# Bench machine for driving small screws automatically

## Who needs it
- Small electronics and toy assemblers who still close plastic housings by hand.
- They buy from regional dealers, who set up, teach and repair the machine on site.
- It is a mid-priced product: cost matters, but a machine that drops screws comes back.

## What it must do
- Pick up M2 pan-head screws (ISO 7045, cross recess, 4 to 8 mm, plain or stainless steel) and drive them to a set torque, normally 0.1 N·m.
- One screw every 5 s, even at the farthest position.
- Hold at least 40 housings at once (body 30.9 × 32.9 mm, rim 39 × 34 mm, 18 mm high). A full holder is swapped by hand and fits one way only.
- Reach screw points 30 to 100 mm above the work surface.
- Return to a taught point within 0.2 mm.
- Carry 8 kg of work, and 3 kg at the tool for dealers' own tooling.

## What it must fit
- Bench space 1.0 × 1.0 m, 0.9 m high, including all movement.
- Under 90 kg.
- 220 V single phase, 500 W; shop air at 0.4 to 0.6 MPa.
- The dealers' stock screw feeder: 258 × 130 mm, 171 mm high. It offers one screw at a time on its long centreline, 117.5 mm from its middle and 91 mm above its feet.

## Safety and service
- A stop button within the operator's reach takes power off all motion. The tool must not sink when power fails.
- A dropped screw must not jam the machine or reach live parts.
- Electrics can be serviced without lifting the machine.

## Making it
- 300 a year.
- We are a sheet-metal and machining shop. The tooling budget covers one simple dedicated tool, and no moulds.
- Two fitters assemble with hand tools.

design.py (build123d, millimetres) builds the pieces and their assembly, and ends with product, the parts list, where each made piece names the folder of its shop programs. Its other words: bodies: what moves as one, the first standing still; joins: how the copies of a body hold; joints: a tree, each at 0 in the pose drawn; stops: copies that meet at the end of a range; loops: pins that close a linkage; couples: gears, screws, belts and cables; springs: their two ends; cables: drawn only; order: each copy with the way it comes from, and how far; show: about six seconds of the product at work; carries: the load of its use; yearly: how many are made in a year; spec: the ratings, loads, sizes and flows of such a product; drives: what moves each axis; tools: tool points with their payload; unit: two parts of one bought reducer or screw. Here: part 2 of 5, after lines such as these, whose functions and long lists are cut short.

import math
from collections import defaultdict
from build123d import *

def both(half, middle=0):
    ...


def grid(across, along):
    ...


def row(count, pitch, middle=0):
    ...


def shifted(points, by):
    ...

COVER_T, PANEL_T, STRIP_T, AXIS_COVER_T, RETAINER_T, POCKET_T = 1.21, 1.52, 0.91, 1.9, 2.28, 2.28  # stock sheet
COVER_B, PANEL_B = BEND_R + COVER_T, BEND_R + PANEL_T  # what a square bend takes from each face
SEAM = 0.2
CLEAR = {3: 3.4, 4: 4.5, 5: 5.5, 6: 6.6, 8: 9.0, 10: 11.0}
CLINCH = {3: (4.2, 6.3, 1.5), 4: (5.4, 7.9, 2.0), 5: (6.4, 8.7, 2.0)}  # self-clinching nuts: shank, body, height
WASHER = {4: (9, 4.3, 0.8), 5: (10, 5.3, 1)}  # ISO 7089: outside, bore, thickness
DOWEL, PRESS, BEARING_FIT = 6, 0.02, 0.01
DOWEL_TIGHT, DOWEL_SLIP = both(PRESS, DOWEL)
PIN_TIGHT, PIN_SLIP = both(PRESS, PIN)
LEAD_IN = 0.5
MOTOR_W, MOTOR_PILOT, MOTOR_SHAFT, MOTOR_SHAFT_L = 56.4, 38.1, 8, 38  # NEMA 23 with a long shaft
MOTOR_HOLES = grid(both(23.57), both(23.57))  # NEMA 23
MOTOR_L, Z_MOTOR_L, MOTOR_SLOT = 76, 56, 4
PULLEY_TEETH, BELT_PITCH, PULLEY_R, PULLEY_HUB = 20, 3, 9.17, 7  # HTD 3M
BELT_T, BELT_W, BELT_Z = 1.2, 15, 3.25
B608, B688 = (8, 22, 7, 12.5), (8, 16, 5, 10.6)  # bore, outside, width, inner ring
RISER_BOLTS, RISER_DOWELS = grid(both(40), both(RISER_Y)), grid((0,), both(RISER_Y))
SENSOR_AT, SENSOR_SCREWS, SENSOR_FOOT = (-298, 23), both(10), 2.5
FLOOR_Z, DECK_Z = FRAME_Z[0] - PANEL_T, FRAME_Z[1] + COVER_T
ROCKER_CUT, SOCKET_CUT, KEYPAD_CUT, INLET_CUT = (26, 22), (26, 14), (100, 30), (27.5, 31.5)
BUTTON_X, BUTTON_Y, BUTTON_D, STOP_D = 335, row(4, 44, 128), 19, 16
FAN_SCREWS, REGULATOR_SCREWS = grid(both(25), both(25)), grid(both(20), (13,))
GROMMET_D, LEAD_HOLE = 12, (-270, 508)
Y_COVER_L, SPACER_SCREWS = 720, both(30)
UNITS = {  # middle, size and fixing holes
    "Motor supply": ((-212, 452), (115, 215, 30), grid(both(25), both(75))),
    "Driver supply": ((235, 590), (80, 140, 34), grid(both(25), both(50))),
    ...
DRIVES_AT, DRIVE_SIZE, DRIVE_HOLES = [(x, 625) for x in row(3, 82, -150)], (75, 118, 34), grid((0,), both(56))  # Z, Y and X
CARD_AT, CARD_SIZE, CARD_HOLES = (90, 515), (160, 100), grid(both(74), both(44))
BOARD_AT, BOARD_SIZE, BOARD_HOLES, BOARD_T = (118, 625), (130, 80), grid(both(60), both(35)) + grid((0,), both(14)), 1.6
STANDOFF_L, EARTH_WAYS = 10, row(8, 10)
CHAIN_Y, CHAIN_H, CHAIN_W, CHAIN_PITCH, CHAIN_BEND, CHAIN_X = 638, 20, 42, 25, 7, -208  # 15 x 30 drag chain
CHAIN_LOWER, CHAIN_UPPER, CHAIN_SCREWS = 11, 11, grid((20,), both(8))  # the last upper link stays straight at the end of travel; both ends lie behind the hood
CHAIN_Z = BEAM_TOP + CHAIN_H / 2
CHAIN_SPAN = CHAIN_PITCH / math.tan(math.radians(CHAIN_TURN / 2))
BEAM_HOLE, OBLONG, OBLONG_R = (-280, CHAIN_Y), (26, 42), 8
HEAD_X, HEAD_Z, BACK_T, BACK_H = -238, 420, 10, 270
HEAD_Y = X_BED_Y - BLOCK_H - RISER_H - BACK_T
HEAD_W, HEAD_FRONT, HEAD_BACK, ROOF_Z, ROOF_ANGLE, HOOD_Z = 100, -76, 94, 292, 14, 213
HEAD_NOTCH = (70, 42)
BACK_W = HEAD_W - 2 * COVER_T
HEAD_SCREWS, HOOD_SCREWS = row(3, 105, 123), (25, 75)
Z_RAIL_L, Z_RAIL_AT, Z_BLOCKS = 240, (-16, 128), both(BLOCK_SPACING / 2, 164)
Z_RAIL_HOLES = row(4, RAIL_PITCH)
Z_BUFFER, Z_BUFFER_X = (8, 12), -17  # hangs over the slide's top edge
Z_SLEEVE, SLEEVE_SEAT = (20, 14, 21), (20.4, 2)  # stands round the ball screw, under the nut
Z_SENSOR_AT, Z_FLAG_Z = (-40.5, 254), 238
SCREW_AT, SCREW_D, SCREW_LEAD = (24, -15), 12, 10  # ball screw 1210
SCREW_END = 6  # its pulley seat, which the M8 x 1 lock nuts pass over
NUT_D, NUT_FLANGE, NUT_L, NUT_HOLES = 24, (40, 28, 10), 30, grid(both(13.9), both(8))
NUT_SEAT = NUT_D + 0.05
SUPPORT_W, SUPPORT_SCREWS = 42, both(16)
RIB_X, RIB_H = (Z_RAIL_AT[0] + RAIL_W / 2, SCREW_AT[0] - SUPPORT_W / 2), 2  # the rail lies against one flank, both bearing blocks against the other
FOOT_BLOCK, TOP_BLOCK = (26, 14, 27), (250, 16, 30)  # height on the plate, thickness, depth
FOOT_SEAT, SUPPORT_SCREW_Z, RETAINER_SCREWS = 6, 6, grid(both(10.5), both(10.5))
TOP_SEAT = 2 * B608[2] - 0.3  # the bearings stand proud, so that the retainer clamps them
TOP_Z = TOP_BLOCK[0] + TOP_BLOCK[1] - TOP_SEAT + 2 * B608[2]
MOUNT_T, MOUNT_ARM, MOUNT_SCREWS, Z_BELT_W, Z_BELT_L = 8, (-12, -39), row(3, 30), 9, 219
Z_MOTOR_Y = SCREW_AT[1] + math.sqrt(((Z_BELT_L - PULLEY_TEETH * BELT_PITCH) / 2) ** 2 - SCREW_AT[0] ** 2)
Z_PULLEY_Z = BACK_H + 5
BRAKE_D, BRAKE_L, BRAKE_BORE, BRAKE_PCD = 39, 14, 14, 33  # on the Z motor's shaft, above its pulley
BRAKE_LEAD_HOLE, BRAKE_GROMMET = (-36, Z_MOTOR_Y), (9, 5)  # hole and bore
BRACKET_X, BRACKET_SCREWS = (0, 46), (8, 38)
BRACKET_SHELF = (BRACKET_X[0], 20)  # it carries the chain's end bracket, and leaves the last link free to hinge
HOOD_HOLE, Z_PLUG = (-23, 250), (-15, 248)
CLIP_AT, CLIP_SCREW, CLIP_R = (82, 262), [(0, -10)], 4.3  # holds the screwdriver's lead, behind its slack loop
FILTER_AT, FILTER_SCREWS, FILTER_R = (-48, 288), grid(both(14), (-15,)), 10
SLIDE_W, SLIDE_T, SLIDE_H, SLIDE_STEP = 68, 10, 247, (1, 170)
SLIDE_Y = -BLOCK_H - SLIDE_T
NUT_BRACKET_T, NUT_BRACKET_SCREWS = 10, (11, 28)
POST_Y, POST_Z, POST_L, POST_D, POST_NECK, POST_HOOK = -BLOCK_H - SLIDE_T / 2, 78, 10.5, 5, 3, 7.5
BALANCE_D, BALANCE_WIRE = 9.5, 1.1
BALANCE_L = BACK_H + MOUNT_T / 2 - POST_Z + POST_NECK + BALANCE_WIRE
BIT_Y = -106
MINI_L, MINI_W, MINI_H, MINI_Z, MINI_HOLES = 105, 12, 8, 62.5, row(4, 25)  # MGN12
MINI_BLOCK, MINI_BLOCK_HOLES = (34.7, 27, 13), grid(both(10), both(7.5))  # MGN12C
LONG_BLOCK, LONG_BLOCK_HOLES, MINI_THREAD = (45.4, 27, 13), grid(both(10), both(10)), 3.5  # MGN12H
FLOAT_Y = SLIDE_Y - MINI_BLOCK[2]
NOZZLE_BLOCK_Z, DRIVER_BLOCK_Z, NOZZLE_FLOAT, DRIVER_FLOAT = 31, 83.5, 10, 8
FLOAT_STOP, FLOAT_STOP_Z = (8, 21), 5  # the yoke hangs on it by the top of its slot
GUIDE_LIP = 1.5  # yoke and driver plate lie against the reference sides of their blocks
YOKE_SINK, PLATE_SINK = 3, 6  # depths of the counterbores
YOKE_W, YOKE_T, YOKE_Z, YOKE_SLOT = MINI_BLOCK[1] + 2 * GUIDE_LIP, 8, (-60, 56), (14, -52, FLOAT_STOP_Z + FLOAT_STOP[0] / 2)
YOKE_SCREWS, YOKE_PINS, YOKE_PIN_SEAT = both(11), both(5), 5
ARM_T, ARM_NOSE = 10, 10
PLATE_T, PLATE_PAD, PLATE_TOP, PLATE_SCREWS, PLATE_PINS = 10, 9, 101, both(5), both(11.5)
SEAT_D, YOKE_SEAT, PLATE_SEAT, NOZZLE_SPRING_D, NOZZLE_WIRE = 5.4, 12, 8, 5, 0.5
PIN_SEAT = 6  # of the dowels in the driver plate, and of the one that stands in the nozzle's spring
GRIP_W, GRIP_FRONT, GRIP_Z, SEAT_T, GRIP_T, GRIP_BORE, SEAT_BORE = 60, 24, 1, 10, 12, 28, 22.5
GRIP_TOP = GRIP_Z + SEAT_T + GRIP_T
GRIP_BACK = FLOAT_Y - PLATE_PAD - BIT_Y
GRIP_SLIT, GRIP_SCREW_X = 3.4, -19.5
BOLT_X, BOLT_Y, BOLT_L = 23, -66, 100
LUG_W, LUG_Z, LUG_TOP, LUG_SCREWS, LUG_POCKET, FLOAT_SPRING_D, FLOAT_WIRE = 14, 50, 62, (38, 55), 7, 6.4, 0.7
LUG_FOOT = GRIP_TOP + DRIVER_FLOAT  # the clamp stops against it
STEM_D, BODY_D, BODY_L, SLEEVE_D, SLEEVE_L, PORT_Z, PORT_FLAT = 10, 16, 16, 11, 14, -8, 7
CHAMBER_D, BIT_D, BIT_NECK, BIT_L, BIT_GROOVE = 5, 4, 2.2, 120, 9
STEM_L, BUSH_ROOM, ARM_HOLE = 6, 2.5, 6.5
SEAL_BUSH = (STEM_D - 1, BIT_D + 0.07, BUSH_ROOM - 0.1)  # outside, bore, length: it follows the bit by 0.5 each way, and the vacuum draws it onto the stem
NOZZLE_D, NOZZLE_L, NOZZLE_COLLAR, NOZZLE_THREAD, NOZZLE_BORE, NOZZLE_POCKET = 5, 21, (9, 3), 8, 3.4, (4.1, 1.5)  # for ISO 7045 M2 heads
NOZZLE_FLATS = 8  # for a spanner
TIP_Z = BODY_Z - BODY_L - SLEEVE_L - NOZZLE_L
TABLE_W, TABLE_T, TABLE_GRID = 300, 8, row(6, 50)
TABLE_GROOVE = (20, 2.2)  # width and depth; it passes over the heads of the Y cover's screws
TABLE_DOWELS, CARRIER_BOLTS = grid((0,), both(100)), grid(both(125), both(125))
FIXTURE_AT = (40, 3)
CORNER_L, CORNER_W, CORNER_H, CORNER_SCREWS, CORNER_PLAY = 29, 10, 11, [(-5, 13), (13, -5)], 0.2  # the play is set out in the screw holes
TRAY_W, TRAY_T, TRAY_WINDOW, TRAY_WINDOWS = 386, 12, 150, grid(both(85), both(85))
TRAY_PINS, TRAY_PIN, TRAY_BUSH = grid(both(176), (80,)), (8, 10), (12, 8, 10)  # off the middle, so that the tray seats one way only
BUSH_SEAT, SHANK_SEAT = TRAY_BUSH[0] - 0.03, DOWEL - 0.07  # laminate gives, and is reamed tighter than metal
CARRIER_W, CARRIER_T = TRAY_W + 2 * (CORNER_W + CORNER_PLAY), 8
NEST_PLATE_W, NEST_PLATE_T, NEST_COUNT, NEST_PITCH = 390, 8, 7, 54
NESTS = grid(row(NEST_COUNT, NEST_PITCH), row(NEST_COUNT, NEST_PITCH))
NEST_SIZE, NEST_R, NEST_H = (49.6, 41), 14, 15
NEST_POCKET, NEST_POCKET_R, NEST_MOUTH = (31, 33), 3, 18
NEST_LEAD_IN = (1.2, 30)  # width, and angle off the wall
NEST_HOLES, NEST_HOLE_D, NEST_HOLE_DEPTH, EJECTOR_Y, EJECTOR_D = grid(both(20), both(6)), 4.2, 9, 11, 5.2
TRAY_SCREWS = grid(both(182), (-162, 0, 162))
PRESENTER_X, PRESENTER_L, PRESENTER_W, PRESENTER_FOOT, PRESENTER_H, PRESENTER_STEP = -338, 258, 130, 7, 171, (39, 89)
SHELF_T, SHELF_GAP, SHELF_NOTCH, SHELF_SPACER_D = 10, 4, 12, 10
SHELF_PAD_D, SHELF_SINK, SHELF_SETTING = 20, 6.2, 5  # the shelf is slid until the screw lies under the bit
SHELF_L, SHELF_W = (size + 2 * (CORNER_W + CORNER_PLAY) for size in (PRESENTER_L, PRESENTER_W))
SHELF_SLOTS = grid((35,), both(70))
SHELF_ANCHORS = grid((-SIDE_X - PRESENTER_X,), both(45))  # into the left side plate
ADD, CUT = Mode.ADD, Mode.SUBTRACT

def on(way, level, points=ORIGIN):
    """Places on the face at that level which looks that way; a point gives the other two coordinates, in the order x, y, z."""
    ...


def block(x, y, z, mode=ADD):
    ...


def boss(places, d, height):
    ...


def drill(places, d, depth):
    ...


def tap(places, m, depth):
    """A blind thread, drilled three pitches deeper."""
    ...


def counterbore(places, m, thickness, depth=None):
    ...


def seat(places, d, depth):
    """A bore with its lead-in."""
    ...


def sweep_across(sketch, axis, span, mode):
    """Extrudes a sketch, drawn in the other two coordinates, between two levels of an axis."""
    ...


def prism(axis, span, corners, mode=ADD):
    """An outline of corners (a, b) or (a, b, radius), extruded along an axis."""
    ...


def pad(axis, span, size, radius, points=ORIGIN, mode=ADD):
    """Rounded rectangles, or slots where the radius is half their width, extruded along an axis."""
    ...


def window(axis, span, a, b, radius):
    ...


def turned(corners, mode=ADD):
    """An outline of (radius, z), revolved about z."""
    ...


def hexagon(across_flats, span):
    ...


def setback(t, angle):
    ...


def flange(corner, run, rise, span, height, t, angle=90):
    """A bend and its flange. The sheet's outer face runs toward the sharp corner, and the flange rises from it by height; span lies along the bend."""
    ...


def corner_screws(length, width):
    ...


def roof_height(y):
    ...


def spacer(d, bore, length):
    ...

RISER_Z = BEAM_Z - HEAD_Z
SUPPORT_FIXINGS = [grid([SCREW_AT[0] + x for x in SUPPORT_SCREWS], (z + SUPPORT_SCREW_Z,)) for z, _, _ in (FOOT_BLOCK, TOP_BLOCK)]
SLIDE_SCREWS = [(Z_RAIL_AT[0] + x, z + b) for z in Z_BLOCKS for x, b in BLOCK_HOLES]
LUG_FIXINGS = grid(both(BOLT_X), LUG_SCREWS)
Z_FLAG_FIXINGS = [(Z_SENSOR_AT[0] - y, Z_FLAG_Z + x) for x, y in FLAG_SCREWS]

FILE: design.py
def make_back_plate():
    with BuildPart() as plate:
        block(both(BACK_W / 2), (0, BACK_T), (0, BACK_H))
        block(RIB_X, (-RIB_H, 0), (0, BACK_H))
        counterbore(on("-y", 0, shifted(RISER_BOLTS, (0, RISER_Z))), 5, BACK_T)
        drill(on("+y", BACK_T, shifted(RISER_DOWELS, (0, RISER_Z))), DOWEL_SLIP, 8)
        drill(on("-y", 0, shifted(grid((0,), Z_RAIL_HOLES), Z_RAIL_AT) + sum(SUPPORT_FIXINGS, [])), 4, BACK_T)
        drill(on("-y", 0, shifted(grid((0,), SENSOR_SCREWS), Z_SENSOR_AT)), 3, BACK_T)
        drill(on("-y", 0, [Z_SENSOR_AT]), CLEAR[5], BACK_T)
        tap(on("+z", BACK_H, grid(MOUNT_SCREWS, (BACK_T / 2,))), 4, 9)
        for way, x in zip(("-x", "+x"), both(BACK_W / 2)):
            tap(on(way, x, grid((BACK_T / 2,), HEAD_SCREWS)), 3, 6)
    return plate.part


def support(thickness, depth):
    """A block for a bearing of the ball screw, about the screw's axis."""
    back = -SCREW_AT[1]
    prism("z", (0, thickness), [(-SUPPORT_W / 2, back), (-SUPPORT_W / 2, back - depth, 1), (SUPPORT_W / 2, back - depth, 1), (SUPPORT_W / 2, back)])
    counterbore(on("-y", back - depth, grid(SUPPORT_SCREWS, (SUPPORT_SCREW_Z,))), 4, depth, depth - 22)


def make_foot_block():
    with BuildPart() as housing:
        _, thickness, depth = FOOT_BLOCK
        support(thickness, depth)
        drill(on("+z", thickness), *SLEEVE_SEAT)
        seat(on("+z", thickness - SLEEVE_SEAT[1]), B688[1] - BEARING_FIT, thickness - SLEEVE_SEAT[1] - FOOT_SEAT)  # 688 bearing
        drill(on("+z", thickness), B688[1] - 3, thickness)
    return housing.part


def make_top_block():
    with BuildPart() as housing:
        _, thickness, depth = TOP_BLOCK
        support(thickness, depth)
        seat(on("+z", thickness), B608[1], TOP_SEAT)  # H7, for two 608 bearings
        drill(on("+z", thickness), B608[1] - 4, thickness)
        tap(on("+z", thickness, RETAINER_SCREWS), 3, 6.5)
    return housing.part


def make_retainer():
    with BuildPart() as plate:
        pad("z", (0, RETAINER_T), (32, 29), 3)
        drill(on("+z", RETAINER_T), B608[1] - 4, RETAINER_T)
        drill(on("+z", RETAINER_T, RETAINER_SCREWS), CLEAR[3], RETAINER_T)
    return plate.part


BRAKE_SCREWS = [tuple(place.position)[:2] for place in PolarLocations(BRAKE_PCD / 2, 3, 90)]


def make_brake_plate():
    with BuildPart() as plate:
        prism("z", (-RETAINER_T, 0), [(46, 0, 6), (0, 25, 20), (-46, 0, 6), (0, -25, 20)])
        drill(on("+z", 0), BRAKE_BORE, RETAINER_T)
        drill(on("+z", 0, BRAKE_SCREWS), CLEAR[3], RETAINER_T)
        drill(on("+z", 0, grid(both(math.hypot(*MOTOR_HOLES[0])), (0,))), CLEAR[4], RETAINER_T)
    return plate.part


def make_motor_mount():
    with BuildPart() as mount:
        half, back, (arm_x, arm_y), middle = BACK_W / 2, HEAD_BACK - COVER_T, MOUNT_ARM, MOUNT_T / 2
        arm = -SLIDE_W / 2
        prism("z", (0, MOUNT_T), [(-half, 0), (arm, 0, 5), (arm, arm_y), (arm_x, arm_y), (arm_x, 0, 5), (half, 0), (half, back, 3), (-half, back, 3)])
        pad("z", (0, MOUNT_T), (MOTOR_PILOT + 0.2, MOTOR_PILOT + 0.2 + MOTOR_SLOT), MOTOR_PILOT, [(0, Z_MOTOR_Y)], CUT)
        pad("z", (0, MOUNT_T), (CLEAR[4], CLEAR[4] + MOTOR_SLOT), CLEAR[4], shifted(MOTOR_HOLES, (0, Z_MOTOR_Y)), CUT)
        drill(on("+z", MOUNT_T, grid(MOUNT_SCREWS, (BACK_T / 2,))), CLEAR[4], MOUNT_T)
        drill(on("+z", MOUNT_T, [(Z_BUFFER_X, POST_Y)]), 4, MOUNT_T)
        drill(on("+z", MOUNT_T, [BRAKE_LEAD_HOLE]), BRAKE_GROMMET[0], MOUNT_T)
        tap(on("-x", arm, [(POST_Y, middle)]), 4, 8)
        tap(on("+y", back, grid(BRACKET_SCREWS, (middle,))), 3, 6.5)
        for way, x in zip(("-x", "+x"), both(half)):
            tap(on(way, x, grid(HOOD_SCREWS, (middle,))), 3, 6)
    return mount.part


def make_slide():
    with BuildPart() as slide:
        half, (step_x, step_z), middle = SLIDE_W / 2, SLIDE_STEP, SLIDE_T / 2
        prism("y", (0, SLIDE_T), [(-half, 0, 2), (half, 0, 2), (half, step_z), (step_x + 1.5, step_z, 3.5), (step_x + 1.5, SLIDE_H - 16, 4), (-10, SLIDE_H, 4), (-half, SLIDE_H, 2)])
        counterbore(on("-y", 0, SLIDE_SCREWS), 4, SLIDE_T)
        counterbore(on("+y", SLIDE_T, LUG_FIXINGS), 4, SLIDE_T)
        drill(on("-y", 0, shifted(grid((0,), MINI_HOLES), (0, MINI_Z)) + Z_FLAG_FIXINGS), 3, SLIDE_T)
        drill(on("-y", 0, [(0, FLOAT_STOP_Z)]), 4, SLIDE_T)
        tap(on("+z", step_z, grid(NUT_BRACKET_SCREWS, (middle,))), 4, 11.5)
        tap(on("-x", -half, [(middle, POST_Z)]), 4, 8)
    return slide.part


def make_nut_bracket():
    """About the ball screw's axis."""
    with BuildPart() as bracket:
        front, back, (left, right) = SLIDE_Y - SCREW_AT[1], -SCREW_AT[1] - 0.5, (-18, 20)
        prism("z", (0, NUT_BRACKET_T), [(left, front, 1), (right, front, 4), (right, back, 2), (left, back, 2)])
        seat(on("+z", NUT_BRACKET_T), NUT_SEAT, NUT_BRACKET_T)
        drill(on("+z", NUT_BRACKET_T, NUT_HOLES), 4, NUT_BRACKET_T)
        counterbore(on("+z", NUT_BRACKET_T, grid([x - SCREW_AT[0] for x in NUT_BRACKET_SCREWS], (front + SLIDE_T / 2,))), 4, NUT_BRACKET_T)
    return bracket.part


def make_head_cover():
    with BuildPart() as cover:
        half, bend = HEAD_W / 2, 90 - ROOF_ANGLE
        top, depth = ROOF_Z - setback(COVER_T, bend), BACK_T - HEAD_FRONT
        block(both(half - COVER_B), (HEAD_FRONT, HEAD_FRONT + COVER_T), (0, top))
        flange((0, HEAD_FRONT, ROOF_Z), "+z", "+y", both(half - COVER_B - 0.5), (depth - 0.5) / math.cos(math.radians(ROOF_ANGLE)), COVER_T, bend)
        for run, side in (("-x", -1), ("+x", 1)):
            flange((side * half, HEAD_FRONT, 0), run, "+y", (0, top - 0.5), depth, COVER_T)
            near = HEAD_FRONT + 2 * COVER_B
            prism("x", both(COVER_T / 2, side * (half - COVER_T / 2)), [(near, top - 1), (BACK_T, top - 1), (BACK_T, roof_height(BACK_T)), (near, roof_height(near))])
            drill(on(run, side * half, grid((BACK_T / 2,), HEAD_SCREWS)), CLEAR[3], COVER_T)
        window("y", (HEAD_FRONT, HEAD_FRONT + COVER_T), both(HEAD_NOTCH[0] / 2), (-10, HEAD_NOTCH[1]), 2)
        drill(on("-x", -half, shifted(FILTER_SCREWS, FILTER_AT)), CLINCH[3][0], COVER_T)
    return cover.part


def make_hood():
    with BuildPart() as hood:
        half, bend, front, ridge = HEAD_W / 2, 90 + ROOF_ANGLE, BACK_T + SEAM, roof_height(HEAD_BACK)
        top, face, screw_z = ridge - setback(COVER_T, bend), (HEAD_BACK - COVER_T, HEAD_BACK), BACK_H + MOUNT_T / 2
        block(both(half - COVER_B), face, (HOOD_Z, top))
        flange((0, HEAD_BACK, ridge), "+z", "-y", both(half - COVER_B - 0.5), (HEAD_BACK - front - 0.5) / math.cos(math.radians(ROOF_ANGLE)), COVER_T, bend)
        for run, side in (("-x", -1), ("+x", 1)):
            flange((side * half, HEAD_BACK, 0), run, "-y", (HOOD_Z, top - 0.5), HEAD_BACK - front, COVER_T)
            prism("x", both(COVER_T / 2, side * (half - COVER_T / 2)), [(front, roof_height(front)), (HEAD_BACK, ridge), (front, ridge)], CUT)
            drill(on(run, side * half, grid(HOOD_SCREWS, (screw_z,))), CLEAR[3], COVER_T)
        drill(on("+y", HEAD_BACK, grid(BRACKET_SCREWS, (screw_z,))), CLEAR[3], COVER_T)
        drill(on("-x", -half, shifted(CLIP_SCREW, CLIP_AT)), CLINCH[3][0], COVER_T)
        pad("y", face, OBLONG[::-1], OBLONG_R, [HOOD_HOLE], CUT)
    return hood.part


CHAIN_END = (CHAIN_X + (CHAIN_LOWER - CHAIN_UPPER) * CHAIN_PITCH, CHAIN_Z + CHAIN_SPAN)
BRACKET_TOP = CHAIN_END[1] - CHAIN_H / 2 - HEAD_Z
BRACKET_FIXINGS = [(CHAIN_END[0] - HEAD_X - x, CHAIN_Y - HEAD_Y - HEAD_BACK + y) for x, y in CHAIN_SCREWS]


def make_chain_bracket():
    with BuildPart() as bracket:
        screw_z = BACK_H + MOUNT_T / 2 - BRACKET_TOP
        block(BRACKET_X, (0, PANEL_T), (screw_z - 7, -PANEL_B))
        flange((0, 0, 0), "+z", "+y", BRACKET_SHELF, CHAIN_Y + CHAIN_W / 2 - HEAD_Y - HEAD_BACK, PANEL_T)
        drill(on("-y", 0, grid(BRACKET_SCREWS, (screw_z,))), CLEAR[3], PANEL_T)
        drill(on("+z", 0, BRACKET_FIXINGS), CLINCH[3][0], PANEL_T)
    return bracket.part


# ================================================================ made pieces: floating tool
PAD_Z = YOKE_Z[1] + NOZZLE_FLOAT
PLATE_Y = GRIP_BACK - PLATE_T / 2
ARM_BACK = FLOAT_Y - BIT_Y


def make_spring_lug():
    with BuildPart() as lug:
        reach = BOLT_Y - SLIDE_Y
        prism("z", (LUG_FOOT, LUG_TOP), [(-LUG_W / 2, 0), (-LUG_W / 2, reach - 6, 3), (LUG_W / 2, reach - 6, 3), (LUG_W / 2, 0)])
        drill(on("+z", LUG_TOP, [(0, reach)]), CLEAR[4], LUG_TOP - LUG_FOOT)
        drill(on("-z", LUG_FOOT, [(0, reach)]), LUG_POCKET, LUG_Z - LUG_FOOT)
        tap(on("+y", 0, grid((0,), LUG_SCREWS)), 4, 11.5)
    return lug.part


def guide_lip(span):
    block((YOKE_W / 2 - GUIDE_LIP, YOKE_W / 2), (0, GUIDE_LIP), span)


def make_yoke():
    with BuildPart() as yoke:
        width, low, high = YOKE_SLOT
        block(both(YOKE_W / 2), (-YOKE_T, 0), YOKE_Z)
        guide_lip(YOKE_Z)
        window("y", (-YOKE_T, 0), both(width / 2), (low, high), width / 2)
        counterbore(on("-y", -YOKE_T, shifted(MINI_BLOCK_HOLES, (0, NOZZLE_BLOCK_Z))), 3, YOKE_T, YOKE_SINK)
        tap(on("-z", YOKE_Z[0], grid(YOKE_SCREWS, (-YOKE_T / 2,))), 3, 7)
        drill(on("-z", YOKE_Z[0], grid(YOKE_PINS, (-YOKE_T / 2,))), PIN_TIGHT, YOKE_PIN_SEAT)
        drill(on("+z", YOKE_Z[1], [(0, -YOKE_T / 2)]), SEAT_D, YOKE_SEAT)
        drill(on("+z", YOKE_Z[1], [(0, -YOKE_T / 2)]), PIN_TIGHT, YOKE_SEAT + PIN_SEAT)
    return yoke.part


def make_nozzle_arm():
    """About the bit's axis."""
    with BuildPart() as arm:
        half = [(ARM_NOSE, -ARM_NOSE, 3), (ARM_NOSE, 22, 10), (YOKE_W / 2, 32, 10), (YOKE_W / 2, ARM_BACK, 1)]
        prism("z", (0, ARM_T), half + [(-x, y, r) for x, y, r in half[::-1]])
        seat(on("-z", 0), STEM_D, STEM_L + BUSH_ROOM)
        drill(on("-z", 0), ARM_HOLE, ARM_T)
        drill(on("-z", 0, grid(YOKE_PINS, (ARM_BACK - YOKE_T / 2,))), PIN_SLIP, ARM_T)
        drill(on("-z", 0, grid(YOKE_SCREWS, (ARM_BACK - YOKE_T / 2,))), CLEAR[3], ARM_T)
        drill(on("-y", -ARM_NOSE, [(0, STEM_L / 2)]), 3, ARM_NOSE)
    return arm.part


def make_driver_plate():
    with BuildPart() as plate:
        front = -PLATE_PAD - PLATE_T
        block(both(YOKE_W / 2), (front, -PLATE_PAD), (GRIP_TOP, PLATE_TOP))
        block(both(YOKE_W / 2), (-PLATE_PAD, 0), (PAD_Z, PLATE_TOP))
        guide_lip((PAD_Z, PLATE_TOP))
        counterbore(on("-y", front, shifted(LONG_BLOCK_HOLES, (0, DRIVER_BLOCK_Z))), 3, -front, PLATE_SINK)
        tap(on("-z", GRIP_TOP, grid(PLATE_SCREWS, (front + PLATE_T / 2,))), 4, 9)
        drill(on("-z", GRIP_TOP, grid(PLATE_PINS, (front + PLATE_T / 2,))), PIN_TIGHT, PIN_SEAT)
        drill(on("-z", PAD_Z, [(0, -YOKE_T / 2)]), SEAT_D, PLATE_SEAT)
    return plate.part


def grip_blank(thickness):
    half = GRIP_W / 2
    prism("z", (0, thickness), [(-half, -GRIP_FRONT, 6), (half, -GRIP_FRONT, 6), (half, GRIP_BACK, 2), (-half, GRIP_BACK, 2)])
    drill(on("+z", thickness, grid(PLATE_PINS, (PLATE_Y,))), PIN_SLIP, thickness)


def make_driver_clamp():
    with BuildPart() as clamp:
        grip_blank(GRIP_T)
        seat(on("+z", GRIP_T), GRIP_BORE, GRIP_T)
        block((-GRIP_W / 2, 0), both(GRIP_SLIT / 2), (0, GRIP_T), CUT)
        screw = [(GRIP_SCREW_X, GRIP_T / 2)]
        counterbore(on("-y", -GRIP_FRONT, screw), 4, GRIP_FRONT, 8)
        tap(on("-y", GRIP_SLIT / 2, screw), 4, 10)
        drill(on("+z", GRIP_T, grid(PLATE_SCREWS, (PLATE_Y,)) + grid(both(BOLT_X), (BOLT_Y - BIT_Y,))), CLEAR[4], GRIP_T)
    return clamp.part


def make_driver_seat():
    with BuildPart() as plate:
        grip_blank(SEAT_T)
        seat(on("+z", SEAT_T), SEAT_BORE, SEAT_T)
        counterbore(on("-z", 0, grid(PLATE_SCREWS, (PLATE_Y,))), 4, SEAT_T)
        drill(on("+z", SEAT_T, grid(both(BOLT_X), (BOLT_Y - BIT_Y,))), 4, SEAT_T)
    return plate.part


def vacuum_body_outline():
    stem, body, sleeve, foot = (STEM_D - 0.03) / 2, BODY_D / 2, SLEEVE_D / 2, -BODY_L - SLEEVE_L
    return [(sleeve - 1, foot), (sleeve, foot + 1), (sleeve, -BODY_L), (body - 1, -BODY_L), (body, 1 - BODY_L), (body, 0), (stem, 0), (stem, STEM_L - LEAD_IN), (stem - LEAD_IN, STEM_L)]


def make_vacuum_body():
    with BuildPart() as body:
        foot = -BODY_L - SLEEVE_L
        turned([(0, foot), *vacuum_body_outline(), (0, STEM_L)])
        drill(on("-z", foot), CHAMBER_D, STEM_L - foot)
        drill(on("-z", foot), 6, NOZZLE_THREAD + 2)
        block((-BODY_D, -PORT_FLAT), both(BODY_D), (-BODY_L, 0), CUT)
        drill(on("-x", -PORT_FLAT, [(0, PORT_Z)]), 5, PORT_FLAT)  # M5 port
    return body.part


def make_seal_bush():
    with BuildPart() as bush:
        outside, bore, length = SEAL_BUSH
        boss(on("+z", 0), outside, length)
        seat(on("+z", length), bore, length)
    return bush.part


def nozzle_outline():
    tube, (collar, height), relief = NOZZLE_D / 2, NOZZLE_COLLAR, 2.3
    return [(tube, -NOZZLE_L), (tube, -height), (collar / 2, -height), (collar / 2, 0), (relief, 0), (relief, 2), (3, 2), (3, NOZZLE_THREAD - 0.7), (relief, NOZZLE_THREAD)]

def make_nozzle():
    with BuildPart() as nozzle:
        turned([(0, -NOZZLE_L), *nozzle_outline(), (0, NOZZLE_THREAD)])
        drill(on("+z", NOZZLE_THREAD), NOZZLE_BORE, NOZZLE_THREAD + NOZZLE_L)
        drill(on("-z", -NOZZLE_L), *NOZZLE_POCKET)
        block(both(NOZZLE_L), both(NOZZLE_FLATS / 2), (-NOZZLE_L, NOZZLE_THREAD), Mode.INTERSECT)
    return nozzle.part


def make_balance_spring():
    with BuildPart() as spring:
        add(spacer(BALANCE_D, BALANCE_D - 2 * BALANCE_WIRE, BALANCE_L))
        ends = both(BALANCE_L / 2 - (POST_NECK + BALANCE_WIRE) / 2, BALANCE_L / 2)
        drill(on("+y", BALANCE_D / 2, grid((0,), ends)), POST_D + 0.2, BALANCE_D)
    return spring.part


def make_float_spring():
    return spacer(FLOAT_SPRING_D, FLOAT_SPRING_D - 2 * FLOAT_WIRE, LUG_Z - GRIP_TOP)


def make_nozzle_spring():
    return spacer(NOZZLE_SPRING_D, NOZZLE_SPRING_D - 2 * NOZZLE_WIRE, YOKE_SEAT + NOZZLE_FLOAT + PLATE_SEAT)


# ================================================================ made pieces: table, fixture, shelf and board
def make_table():
    with BuildPart() as table:
        pad("z", (0, TABLE_T), (TABLE_W, TABLE_W), 5)
        for x in SPACER_SCREWS:
            block(both(TABLE_GROOVE[0] / 2, x), both(TABLE_W / 2), (0, TABLE_GROOVE[1]), CUT)
        drill(on("+z", TABLE_T, grid(TABLE_GRID, TABLE_GRID)), 5, TABLE_T)  # M5 at 50
        drill(on("+z", TABLE_T, TABLE_DOWELS), DOWEL_TIGHT, TABLE_T)
        drill(on("+z", TABLE_T, [(y, x) for x, y in RISER_DOWELS]), DOWEL_SLIP, TABLE_T)
        counterbore(on("+z", TABLE_T, [(y, x) for x, y in RISER_BOLTS]), 5, TABLE_T)
    return table.part


def make_carrier():
    with BuildPart() as carrier:
        to_table = (-FIXTURE_AT[0], -FIXTURE_AT[1])
        pad("z", (0, CARRIER_T), (CARRIER_W, CARRIER_W), 1)
        counterbore(on("+z", CARRIER_T, shifted(CARRIER_BOLTS, to_table)), 5, CARRIER_T)
        drill(on("+z", CARRIER_T, shifted(TABLE_DOWELS, to_table)), DOWEL_SLIP, CARRIER_T)
        seat(on("+z", CARRIER_T, TRAY_PINS), SHANK_SEAT, CARRIER_T)
        drill(on("+z", CARRIER_T, corner_screws(TRAY_W, TRAY_W)), 3, CARRIER_T)
    return carrier.part


def make_corner_block():
    """About the corner that it locates."""
    with BuildPart() as corner:
        leg = CORNER_L - CORNER_W
        prism("z", (0, CORNER_H), [(-CORNER_W, -CORNER_W, 1), (leg, -CORNER_W, 1), (leg, 0, 1), (0, 0), (0, leg, 1), (-CORNER_W, leg, 1)])
        drill(on("+z", CORNER_H, [(1.5, 1.5)]), 7, CORNER_H)  # clears the corner
        counterbore(on("+z", CORNER_H, CORNER_SCREWS), 3, CORNER_H)
    return corner.part


def make_tray_base():
    with BuildPart() as base:
        pad("z", (0, TRAY_T), (TRAY_W, TRAY_W), 2)
        pad("z", (0, TRAY_T), (TRAY_WINDOW, TRAY_WINDOW), 12, TRAY_WINDOWS, CUT)
        counterbore(on("-z", 0, TRAY_SCREWS), 4, TRAY_T)
        seat(on("-z", 0, TRAY_PINS), BUSH_SEAT, TRAY_T)  # DIN 179 bushes
    return base.part


def nest_jaws():
    with BuildPart() as jaws:
        pad("z", (0, NEST_H), NEST_SIZE, NEST_R)
        pad("z", (0, NEST_H), NEST_POCKET, NEST_POCKET_R, mode=CUT)
        top, (width, angle) = jaws.faces().sort_by(Axis.Z)[-1], NEST_LEAD_IN
        chamfer(top.inner_wires()[0].edges(), width, angle=90 - angle, reference=top)
        block(both(NEST_MOUTH / 2), both(NEST_PITCH / 2), (0, NEST_H), CUT)
        drill(on("+z", NEST_H, NEST_HOLES), NEST_HOLE_D, NEST_HOLE_DEPTH)
    return jaws.part


def make_nest_plate():
    jaws = nest_jaws()
    with BuildPart() as plate:
        pad("z", (0, NEST_PLATE_T), (NEST_PLATE_W, NEST_PLATE_W), 1)
        drill(on("+z", NEST_PLATE_T, shifted(NESTS, (0, EJECTOR_Y))), EJECTOR_D, NEST_PLATE_T)
        with Locations(*on("+z", NEST_PLATE_T, NESTS)):
            add(jaws, clean=False)
        tap(on("-z", 0, TRAY_SCREWS), 4, 9.5)
    return plate.part


def make_shelf():
    with BuildPart() as shelf:
        pad("z", (0, SHELF_T), (SHELF_L, SHELF_W), 1)
        pad("z", (0, SHELF_T), (CLEAR[5], 2 * SHELF_NOTCH), CLEAR[5], [(x, math.copysign(SHELF_W / 2, y)) for x, y in SHELF_SLOTS], CUT)
        for width, floor in ((CLEAR[5], 0), (WASHER[5][0] + 1, SHELF_T - SHELF_SINK)):
            pad("z", (floor, SHELF_T), (width, width + SHELF_SETTING), width, SHELF_ANCHORS, CUT)
        drill(on("+z", SHELF_T, corner_screws(PRESENTER_L, PRESENTER_W)), 3, SHELF_T)
    return shelf.part


def make_shelf_spacer():
    return spacer(SHELF_SPACER_D, CLEAR[5], SHELF_GAP)


def make_shelf_pad():
    return spacer(SHELF_PAD_D, CLEAR[5], SHELF_GAP)


def make_interface_board():
    with BuildPart() as board:
        block(both(BOARD_SIZE[0] / 2), both(BOARD_SIZE[1] / 2), (0, BOARD_T))
        drill(on("+z", BOARD_T, BOARD_HOLES), 3.2, BOARD_T)
    return board.part


# ================================================================ bought parts
def hex_socket(level, across_flats, depth):
    with BuildSketch() as sketch:
        RegularPolygon(across_flats / 2, 6, major_radius=False)
    sweep_across(sketch.sketch, "z", (level - depth, level), CUT)


def cap_screw(m, length):
    """ISO 4762."""
    head, key = {3: (5.5, 2.5), 4: (7, 3), 5: (8.5, 4), 6: (10, 5), 8: (13, 6)}[m]
    with BuildPart() as screw:
        turned([(0, -length), (0.4 * m, -length), (m / 2, 0.1 * m - length), (m / 2, 0), (head / 2, 0), (head / 2, 0.9 * m), (0.45 * head, m), (0, m)])
        hex_socket(m, key, m / 2)
    return screw.part


def button_screw(m, length):
    """ISO 7380."""
    head, key = 1.9 * m, {3: 2, 4: 2.5}[m]
    with BuildPart() as screw:
        turned([(0, -length), (0.4 * m, -length), (m / 2, 0.1 * m - length), (m / 2, 0), (head / 2, 0), (head / 2, 0.08 * m), (0.42 * head, 0.3 * m), (0.24 * head, 0.55 * m), (0, 0.55 * m)])
        hex_socket(0.55 * m, key, 0.35 * m)
    return screw.part


def pin(d, span):
    with BuildPart() as rod:
        low, high, edge = *span, 0.1 * d
        turned([(0, low), (d / 2 - edge, low), (d / 2, low + edge), (d / 2, high - edge), (d / 2 - edge, high), (0, high)])
    return rod.part


def nut(m, across_flats, height):
    with BuildPart() as part:
        hexagon(across_flats, (0, height))
        drill(on("+z", height), m, height)
    return part.part


def clinch_nut(m):
    shank, body, height = CLINCH[m]
    with BuildPart() as part:
        turned([(m / 2, -0.9), (shank / 2, -0.9), (shank / 2, 0), (body / 2, 0), (body / 2, height), (m / 2, height)])
    return part.part


def inner_ring(size):
    return spacer(size[3], size[0], size[2])


def outer_ring(size):
    bore, outside, width, ring = size
    with BuildPart() as part:
        shield = outside / 2 - 2
        turned([(shield, 0), (outside / 2, 0), (outside / 2, width), (shield, width), (shield, width - 0.3), (ring / 2 + 0.05, width - 0.3), (ring / 2 + 0.05, 0.3), (shield, 0.3)])
    return part.part


def rail_section(width, height, play=0.0):
    half, groove = width / 2 + play, 0.7 * height
    side = [(half, -play), (half, groove - 2), (half - 1.5, groove - 0.5), (half - 1.5, groove + 0.5), (half, groove + 2), (half, height + play)]
    return side + [(-y, z) for y, z in side[::-1]]


def profile_rail(length, width, height, holes, m, grip):
    with BuildPart() as rail:
        prism("x", both(length / 2), rail_section(width, height))
        counterbore(on("+z", height, grid(holes, (0,))), m, height, height - grip)
    return rail.part


def rail_block(size, rail, lift, holes, m, depth):
    length, width, height = size
    with BuildPart() as part:
        block(both(0.33 * length), both(width / 2), (lift, height))
        block(both(length / 2), both(width / 2 - 0.5), (lift, height - 0.5))  # end caps with wipers
        prism("x", both(length / 2), rail_section(*rail, 0.04), CUT)
        drill(on("+z", height, holes), m, depth)
    return part.part


MINI_HOLES_ALONG = [(b, a) for a, b in MINI_BLOCK_HOLES]


def stepper(length, plug):
    """Its face at z = 0; plug: the middle of its connector, which looks toward -x."""
    with BuildPart() as motor:
        half = MOTOR_W / 2
        pad("z", (-8, 0), (MOTOR_W, MOTOR_W), 4)
        prism("z", (-length, -8), [(x * a, y * b) for x, y, order in ((1, 1, 1), (-1, 1, -1), (-1, -1, 1), (1, -1, -1)) for a, b in [(half, half - 14), (half - 14, half)][::order]])
        boss(on("+z", 0), MOTOR_PILOT - 0.04, 1.6)
        block((-half - 6, -half), both(4, plug[0]), both(5, plug[1]))
        drill(on("+z", -12), 35, length - 24)
        drill(on("+z", 1.6), MOTOR_SHAFT + 0.06, length - 2)
        drill(on("+z", 0, MOTOR_HOLES), 4, 8)
    return motor.part


def stepper_rotor(length, flat_to):
    with BuildPart() as rotor:
        boss(on("+z", 4 - length), MOTOR_SHAFT, length - 4 + MOTOR_SHAFT_L)
        boss(on("+z", 12.1 - length), 34.4, length - 24.2)
        block((MOTOR_SHAFT / 2 - 0.5, MOTOR_SHAFT), both(MOTOR_SHAFT), (4, flat_to), CUT)
    return rotor.part


SET_SCREWS = [place for way in ("+x", "+y") for place in on(way, 8, [(0, PULLEY_HUB / 2)])]  # the first bears on the shaft's flat


def pulley(belt_width, shaft=MOTOR_SHAFT):
    with BuildPart() as wheel:
        low, high, bore = PULLEY_HUB + 1, PULLEY_HUB + belt_width + 2, shaft / 2
        turned([(bore, 0), (8, 0), (8, low - 1), (11, low - 1), (11, low), (PULLEY_R, low), (PULLEY_R, high), (11, high), (11, high + 1), (bore, high + 1)])
        drill([place * Pos(0, 0, high) for place in PolarLocations(PULLEY_R - 0.3, PULLEY_TEETH)], 1.8, high - low)
        drill(SET_SCREWS, 4, 8)
    return wheel.part


def brake():
    with BuildPart() as body:
        boss(on("+z", 0), BRAKE_D, BRAKE_L)
        drill(on("+z", BRAKE_L), BRAKE_BORE, BRAKE_L)
        drill(on("+z", 5.1), 27, 3.2)  # the disc's room; its springs and armature are left off
        drill(on("-z", 0, BRAKE_SCREWS), 3, 5)
    return body.part


def brake_disc():
    with BuildPart() as disc:
        bore = MOTOR_SHAFT / 2
        turned([(bore, 0.5), (6.5, 0.5), (6.5, 2), (13, 2), (13, 5), (6.5, 5), (6.5, 9), (bore, 9)])
        block((bore - 0.5, bore + 0.5), both(bore), (0.5, 9))  # drives on the shaft's flat
    return disc.part


def belt(a, radius_a, b, radius_b, width):
    """An endless toothed belt round two wheels."""
    # only its back is drawn, without the teeth
    a, b = Vector(*a), Vector(*b)
    ahead = (b - a).normalized()
    lean = math.degrees(math.acos((radius_a - radius_b) / (b - a).length))
    left, right = (ahead.rotate(Axis.Z, angle) for angle in (lean, -lean))
    with BuildPart() as loop:
        for grow, mode in ((BELT_T, ADD), (0, CUT)):
            p, q = radius_a + grow, radius_b + grow
            with BuildSketch():
                with BuildLine():
                    ThreePointArc(a + left * p, a - ahead * p, a + right * p)
                    Line(a + right * p, b + right * q)
                    ThreePointArc(b + right * q, b + ahead * q, b + left * q)
                    Line(b + left * q, a + left * p)
                make_face()
            extrude(amount=width, mode=mode)
    return loop.part


SCREW_Z = (FOOT_BLOCK[0] + 4, FOOT_BLOCK[0] + FOOT_SEAT + B688[2], TOP_Z - 2 * B608[2], Z_PULLEY_Z + 19)  # foot, both shoulders and top of the ball screw


def ball_screw():
    with BuildPart() as screw:
        foot, low, high, top = (z - SCREW_Z[0] for z in SCREW_Z)
        end, step = SCREW_END / 2, Z_PULLEY_Z - SCREW_Z[0]
        turned([(0, foot), (3.5, foot), (4, foot + 0.5), (4, low), (SCREW_D / 2, low), (SCREW_D / 2, high), (4, high),
                (4, step - 0.5), (3.5, step), (end, step), (end, top - 0.5), (end - 0.5, top), (0, top)])
        block((end - 0.5, end), both(end), (step, top), CUT)
    return screw.part


def ball_nut():
    with BuildPart() as part:
        across, flats, thickness = NUT_FLANGE
        boss(on("+z", 0), across, thickness)
        block(both(across), both(flats / 2), (0, thickness), Mode.INTERSECT)
        boss(on("-z", 0), NUT_D, NUT_L)
        drill(on("+z", thickness), SCREW_D + 0.06, thickness + NUT_L)
        drill(on("+z", thickness, NUT_HOLES), CLEAR[4], thickness)
    return part.part


def home_sensor():
    with BuildPart() as sensor:
        block(both(14), both(6), (0, SENSOR_FOOT))
        block(both(3.5), both(6.4), (0, 15))
        block(both(3.5), both(2.5), (5.5, 15), CUT)
        drill(on("+z", SENSOR_FOOT, grid(SENSOR_SCREWS, (0,))), CLEAR[3], SENSOR_FOOT)
    return sensor.part


def stud_part(d, length, waist=None):
    """A round part on an M4 stud: a buffer, or a spring post with its groove."""
    with BuildPart() as part:
        groove = [(d / 2, waist - 1), (POST_NECK / 2, waist - 1), (POST_NECK / 2, waist + 1), (d / 2, waist + 1)] if waist else []
        turned([(0, -6), (2, -6), (2, 0), (d / 2, 0), *groove, (d / 2, length - 0.5), (d / 2 - 0.5, length), (0, length)])
    return part.part


def tray_pin(diamond=False):
    """A tapered nose, and a dowel's shank below z = 0. A diamond pin bears only across the line to its mate."""
    with BuildPart() as part:
        (d, length), shank = TRAY_PIN, CARRIER_T - 0.5
        radius = (d - PRESS) / 2
        turned([(0, -shank), (DOWEL / 2 - LEAD_IN, -shank), (DOWEL / 2, LEAD_IN - shank), (DOWEL / 2, 0), (radius, 0), (radius, 0.6 * length), (radius / 2, length), (0, length)])
        for side in (-1, 1) if diamond else ():
            prism("z", (0, length), [(side * x, y) for x, y in ((1, d / 2), (3.3, 0), (1, -d / 2), (d, -d / 2), (d, d / 2))], CUT)
    return part.part


def levelling_foot():
    with BuildPart() as foot:
        turned([(0, 0), (23, 0), (25, 2), (25, 9), (20, 13), (8, 16), (5, 16), (5, FLOOR_Z + 18), (0, FLOOR_Z + 18)])
        hexagon(17, (FLOOR_Z - 8, FLOOR_Z))
    return foot.part


def snap_in(cut, panel, depth, face, proud):
    """The body of a panel part: it looks toward +z, and two sprung barbs catch behind a panel of that thickness."""
    half = cut[0] / 2 - 0.1
    pad("z", (0, proud), face, 1.5)
    pad("z", (-depth, 0), (2 * half, cut[1] - 0.2), 0.6)
    for side in (-1, 1):
        prism("y", both(3), [(side * half, -panel), (side * (half + 0.6), -panel), (side * half, -panel - 4)])
        block((side * (half - 2), side * (half - 1)), both(cut[1]), (-panel - 8, 0), CUT)


def rocker_switch():
    with BuildPart() as switch:
        snap_in(ROCKER_CUT, PANEL_T, 21, (30, 26), 2)
        prism("x", both(10.5), [(-9, 2), (9, 2), (9, 7), (0, 4.5), (-9, 3.5)])
    return switch.part


def mains_inlet():
    with BuildPart() as inlet:
        snap_in(INLET_CUT, COVER_T, 25, (31, 35), 2.5)
        prism("z", (-13, 2.5), [(-11, -4), (11, -4), (11, 7), (7, 12), (-7, 12), (-11, 7)], CUT)
        for x, y in ((-7, 2), (7, 2), (0, 6)):
            block(both(1, x), both(2, y), (-13, 0))
        block(both(10), (-14, -7), (2.5, 3.5))  # fuse drawer
    return inlet.part


def keypad():
    with BuildPart() as panel:
        snap_in(KEYPAD_CUT, PANEL_T + STRIP_T, 20, (108, 36), 1.5)
        pad("z", (1, 1.5), (37, 17), 1, [(-30, 7)], CUT)  # three-digit display
        pad("z", (1.5, 2.1), (9, 7), 1.5, grid((2, 28), (9, -2)) + grid((15,), (3.5, -9)) + grid((43,), (3, -9)))
        pad("z", (1.5, 2.1), (30, 6), 1.5, [(-30, -9)])
    return panel.part


def pendant_socket():
    with BuildPart() as socket:
        snap_in(SOCKET_CUT, PANEL_T, 16, (32, 17), 1)
        pad("z", (1, 6), (24, 8), 2)
    return socket.part


def pendant_plug():
    with BuildPart() as plug:
        prism("z", (1, 20), [(-16.5, 15, 2), (-16.5, -14, 3), (-4, -20), (4, -20), (16.5, -14, 3), (16.5, 15, 2)])
        boss(on("-y", -19, [(0, 12)]), 8, 9)
        pad("z", (1, 6), (24 - 2 * PRESS, 8 - 2 * PRESS), 2, mode=CUT)
    return plug.part


BUTTON_DEPTH = 33


def push_button():
    with BuildPart() as button:
        turned([(0, -BUTTON_DEPTH), (8, -BUTTON_DEPTH), (8, -18), (BUTTON_D / 2, -18), (BUTTON_D / 2, 0), (11, 0), (11, 1), (9, 2.5), (7.5, 2.5), (7.5, 1.8), (7, 1.8), (7, 2.8), (0, 3)])
    return button.part


def stop_button():
    with BuildPart() as button:
        stem = [(0, -BUTTON_DEPTH), (7.5, -BUTTON_DEPTH), (7.5, -18), (STOP_D / 2, -18), (STOP_D / 2, 0), (11.5, 0), (11.5, 7), (8, 9), (8, 13)]
        turned(stem + [(13.5, 13), (14.5, 15), (14.5, 21), (12, 24), (6, 25.5), (0, 26)])
        drill([place * Pos(0, 0, 26) for place in PolarLocations(15.3, 12)], 3.5, 13)
    return button.part


def grommet(hole=GROMMET_D, bore=7.2, wall=COVER_T):
    with BuildPart() as ring:
        waist = hole / 2
        turned([(bore / 2, 2), (waist + 2, 2), (waist + 2, 0), (waist, 0), (waist, -wall), (waist + 0.8, -wall), (waist, -wall - 2), (bore / 2, -wall - 2)])
    return ring.part


def cable_clip():
    """Its foot at x = 0, the cable along y."""
    with BuildPart() as clip:
        block((-2.4, 0), both(4), (-14, 1))
        boss(on("+y", -4, [(-CLIP_R, 0)]), 2 * CLIP_R - 0.2, 8)
        drill(on("+y", 4, [(-CLIP_R, 0)]), 6, 8)
        drill(on("-x", -2.4, CLIP_SCREW), CLEAR[3], 2.4)
    return clip.part


def tie_mount():
    with BuildPart() as mount:
        pad("z", (0, 1), (28, 28), 2)
        block(both(5), both(5), (1, 3))
        block(both(5), both(2.5), (1, 2.2), CUT)
    return mount.part


PLUG_L = 36


def lead_plug():
    """Plug and socket in the screwdriver's lead, about their middle; drawn as one."""
    with BuildPart() as plug:
        half = [(4, PLUG_L / 2), (6.5, 10), (6.5, 4), (7.5, 4)]
        turned([(3, PLUG_L / 2), *half, *[(r, -z) for r, z in half[::-1]], (3, -PLUG_L / 2)])
    return plug.part


def oblong_grommet():
    with BuildPart() as ring:
        for span, grow in (((0, 1.5), 2), ((-COVER_T, 0), 0), ((-COVER_T - 1.5, -COVER_T), 0.7)):
            pad("z", span, [size + 2 * grow for size in OBLONG], OBLONG_R + grow)
        pad("z", both(3), [size - 3 for size in OBLONG], OBLONG_R - 1.5, mode=CUT)
    return ring.part


LUG_SHEET, TOOTHED_T = 0.8, 0.8


def toothed_washer():
    with BuildPart() as washer:
        add(spacer(8, WASHER[4][1], TOOTHED_T))
        with PolarLocations(4, 11):
            Box(1.8, 0.5, 2 * TOOTHED_T, mode=CUT)
    return washer.part


def earth_lug():
    with BuildPart() as lug:
        pad("z", (0, LUG_SHEET), (8, 18), 4, [(0, 5)])
        drill(on("+z", LUG_SHEET), 4.3, LUG_SHEET)
    return lug.part


def earth_bar():
    _, (length, width, height), holes = UNITS["Earth bar"]
    with BuildPart() as bar:
        block(both(length / 2), both(width / 2), (0, height - 3))
        boss(on("+z", height - 3, grid(EARTH_WAYS, (0,))), 7, 3)  # terminal screws
        drill(on("-z", 0, holes), 3, 6)
    return bar.part


FAN_T = 25


def fan():
    with BuildPart() as part:
        pad("z", (0, FAN_T), (60, 60), 4)
        drill(on("+z", FAN_T), 57, FAN_T - 2)
        for angle in range(0, 360, 90):
            drill([Rot(0, 0, angle) * Pos(14, 14, 2)], 16, 2)
        boss(on("+z", 0), 24, FAN_T - 2)
        with Locations(*[place * Pos(0, 0, 13) * Rot(45, 0, 0) for place in PolarLocations(19, 7)]):
            Box(16, 16, 1.2)
        drill(on("+z", FAN_T, FAN_SCREWS), 3, FAN_T)
    return part.part


TERMINAL_Z = 20


def tray_unit(name, strips=(1,)):
    """A cased unit with tapped holes underneath; strips: the ends along y that have covered terminals."""
    _, (width, length, height), holes = UNITS[name]
    with BuildPart() as case:
        pad("z", (0, height), (width, length), 1.5)
        for end in strips:
            inner = end * (length / 2 - 14)
            block(both(width), (inner, end * length / 2), (8, height), CUT)
            block(both(width / 2 - 5), (inner, end * (length / 2 - 1)), (8, TERMINAL_Z))
        if len(strips) == 1:
            pad("z", (height - 1, height), (3, length - 50), 1.5, grid(row(int(width / 12), 9), (-7,)), CUT)
        drill(on("-z", 0, holes), 3, 6)
    return case.part


def stepper_drive():
    with BuildPart() as drive:
        width, length, height = DRIVE_SIZE
        block(both(width / 2), both(length / 2), (0, 3))
        block((-width / 2, width / 2 - 13), both(50), (3, height))
        block((width / 2 - 13, width / 2), both(44), (3, 26))  # plug-in terminals
        pad("z", (height - 4, height), (3, 110), 0, grid(row(7, 7, -7), (0,)), CUT)
        drill(on("+z", 3, DRIVE_HOLES), CLEAR[3], 3)
    return drive.part


def motion_card():
    with BuildPart() as card:
        block(both(CARD_SIZE[0] / 2), both(CARD_SIZE[1] / 2), (0, BOARD_T))
        pad("z", (BOARD_T, BOARD_T + 10), (130, 10), 0, grid((0,), both(42)))
        pad("z", (BOARD_T, BOARD_T + 1.5), (22, 22), 0, grid(both(25), (0,)))
        drill(on("+z", BOARD_T, CARD_HOLES), 3.2, BOARD_T)
    return card.part


def filter_regulator():
    """Its bracket at y = 0, its ports along x."""
    with BuildPart() as part:
        block(both(26), (0, 2), (-8, 19))
        block(both(14), (2, 36), both(14))
        boss(on("+z", 14, [(0, 22)]), 20, 24)
        boss(on("-z", -14, [(0, 22)]), 24, 58)
        boss(on("+x", -26, [(22, 0)]), 12, 52)
        boss(on("+y", 36), 26, 9)  # gauge
        drill(on("+y", 2, REGULATOR_SCREWS), CLEAR[3], 2)
    return part.part


FILTER_L = 46


def vacuum_filter():
    """Its foot at x = 0, its ports along y."""
    with BuildPart() as part:
        block((-2, 0), both(FILTER_L / 2 - 2), (-20, 0))
        boss(on("+y", 7 - FILTER_L / 2, [(-FILTER_R - 1, 0)]), 2 * FILTER_R, FILTER_L - 14)
        boss(on("+y", -FILTER_L / 2, [(-FILTER_R - 1, 0)]), 12, FILTER_L)
        drill(on("-x", -2, FILTER_SCREWS), CLEAR[3], 2)
    return part.part


ELBOW = (-13, 24)  # where its tube enters: offset and height


def elbow_fitting():
    with BuildPart() as elbow:
        boss(on("+x", 0), 5, 3.5)
        boss(on("-x", 0), 9, 6)
        boss(on("-x", -6), 11, 12)
        boss(on("+z", -5.8, [(ELBOW[0], 0)]), 12, ELBOW[1] + 2.8)
        boss(on("+z", ELBOW[1] - 3, [(ELBOW[0], 0)]), 13.5, 3)
        drill(on("+x", 3.5), 2.5, 3.5 - ELBOW[0])
        drill(on("+z", ELBOW[1], [(ELBOW[0], 0)]), 4, ELBOW[1] + 1.5)
    return elbow.part


BOOT_END = (-17, 0, 293)
BIT_TOP = TIP_Z + NOZZLE_POCKET[1] + BIT_L - GRIP_Z - SEAT_T


def screwdriver():
    """Its shoulder at z = 0."""
    with BuildPart() as tool:
        with BuildSketch(Plane.XZ):
            with BuildLine():
                Polyline((15.5, GRIP_T + 1), (GRIP_BORE / 2, GRIP_T + 1), (GRIP_BORE / 2, 0), (11, 0), (11, -22), (8, -26), (0, -26), (0, 197), (8, 197))
                Spline((8, 197), (17, 189), (20.5, 176), (19.5, 160), (17, 140), (16.3, 90), (15.5, GRIP_T + 1))
            make_face()
        revolve(axis=Axis.Z)
        prism("y", both(7), [(-12, 88), (-23, 102, 6), (-21.5, 160, 4), (-12, 165)])  # start lever
        prism("y", both(5), [(12, 126), (21.5, 133, 3), (21, 156, 3), (12, 163)])  # reversing switch
        for x, z, d in ((-4, 188, 17), (-7, 225, 14), (-12, 265, 13), (BOOT_END[0], BOOT_END[2], 7.5)):  # cable boot
            with BuildSketch(Plane.XY.offset(z)):
                with Locations((x, 0)):
                    Circle(d / 2)
        loft()
        drill([place * Pos(0, 0, -6) for place in PolarLocations(11.4, 18)], 2, 20)  # flutes of the torque ring
        turned([(10.4, -5), (12, -5), (12, -4), (10.4, -4)], CUT)  # its seam
        drill(on("-z", -26), 8.06, 170)
        drill(on("+z", 135), 23, 70)  # the motor's room; gear and clutch lie below it
    return tool.part


def driver_spindle():
    with BuildPart() as spindle:
        turned([(0, -38), (4.5, -38), (5.5, -36), (5.5, -26.1), (4, -26.1), (4, 65.1), (11, 65.1), (11, 134.9), (4, 134.9), (4, 143), (0, 143)])
        drill(on("-z", -38), BIT_D + 0.02, 38 + BIT_TOP)
        block((1, BIT_D / 2 + 0.5), both(BIT_D / 2), (BIT_TOP - 6, BIT_TOP))  # drives the bit's half-moon end
        turned([(BIT_D / 2 + 0.1, BIT_TOP - BIT_GROOVE + 1), (BIT_D / 2 - 0.4, BIT_TOP - BIT_GROOVE), (BIT_D / 2 + 0.1, BIT_TOP - BIT_GROOVE - 1)])  # its sprung catch
    return spindle.part


def driver_bit():
    with BuildPart() as bit:
        turned([(0, -BIT_L), (0.4, -BIT_L), (BIT_NECK / 2, 2 - BIT_L), (BIT_NECK / 2, 46 - BIT_L), (BIT_D / 2, 48 - BIT_L),
                (BIT_D / 2, -BIT_GROOVE - 1), (BIT_D / 2 - 0.5, -BIT_GROOVE), (BIT_D / 2, 1 - BIT_GROOVE), (BIT_D / 2, 0), (0, 0)])
        block((1, BIT_D), both(BIT_D), (-6, 0), CUT)
        pad("z", (-BIT_L, 4 - BIT_L), (2, 2), 0, grid(both(1.25), both(1.25)), CUT)  # PH0
    return bit.part


def pendant():
    """Its back at x = 0, its shoulders at z = 0."""
    with BuildPart() as part:
        pad("x", (0, 38), (110, 105), 9, [(0, 52.5)])
        fillet(part.faces().sort_by(Axis.X)[-1].edges(), 4)
        pad("x", (2, 34), (80, 140), 8, [(0, -58)])
        pad("x", (37, 38), (84, 62), 2, [(0, 58)], CUT)  # display
        pad("x", (34, 35), (10, 8), 2, grid(row(5, 13.5), row(7, 12, -70)))
        pad("y", (-56, -55), (11, 6), 2, [(20, 60)])
    return part.part


def chain_plates(x, inside, outside):
    """A pair of round-ended side plates, from a pivot at x to the link's middle."""
    middle, radius = CHAIN_PITCH / 2, CHAIN_H / 2 - 0.3
    for side in (-1, 1):
        span = sorted((side * inside, side * outside))
        boss(on("+y", span[0], [(x, 0)]), 2 * radius, outside - inside)
        block((x, middle), span, both(radius))


def chain_eyes():
    chain_plates(0, CHAIN_W / 2 - 2.8, CHAIN_W / 2)
    drill(on("+y", CHAIN_W / 2), 6, CHAIN_W)


def chain_pins():
    chain_plates(CHAIN_PITCH, CHAIN_W / 2 - 6, CHAIN_W / 2 - 3)
    for way, side in (("-y", -1), ("+y", 1)):
        boss(on(way, side * (CHAIN_W / 2 - 3), [(CHAIN_PITCH, 0)]), 5.8, 2.8)


def chain_link():
    with BuildPart() as link:
        chain_eyes()
        chain_pins()
        block(both(2.4, CHAIN_PITCH / 2), both(CHAIN_W / 2), both(CHAIN_H / 2 - 0.3))
        block(both(2.4, CHAIN_PITCH / 2), both(CHAIN_W / 2 - 6), both(CHAIN_H / 2 - 2.3), CUT)
    return link.part


def chain_end(half, start, way):
    """An end bracket: half a link, and a foot that runs from its middle the other way."""
    with BuildPart() as end:
        half()
        near, far = CHAIN_PITCH / 2 - 2.4 * way, CHAIN_PITCH / 2 + 13 * way
        floor = way * CHAIN_H / 2
        block((near, far), both(CHAIN_W / 2), (floor, -way * 7))
        block((near, far), both(CHAIN_W / 2 - 6), (floor - 2 * way, -floor), CUT)
        drill(on("+z", CHAIN_H / 2, [(start + way * x, y) for x, y in CHAIN_SCREWS]), CLEAR[3], CHAIN_H)
    return end.part


FEED_Z = PRESENTER_STEP[1] + 2  # top of the presenter's rail and disc
PRESENTER_SCREWS = [(-108, 165), (-123, 123), (-123, 45), (-76, 12), (10, 12), (98, 12), (122, 35), (99, 82), (33, 132)]
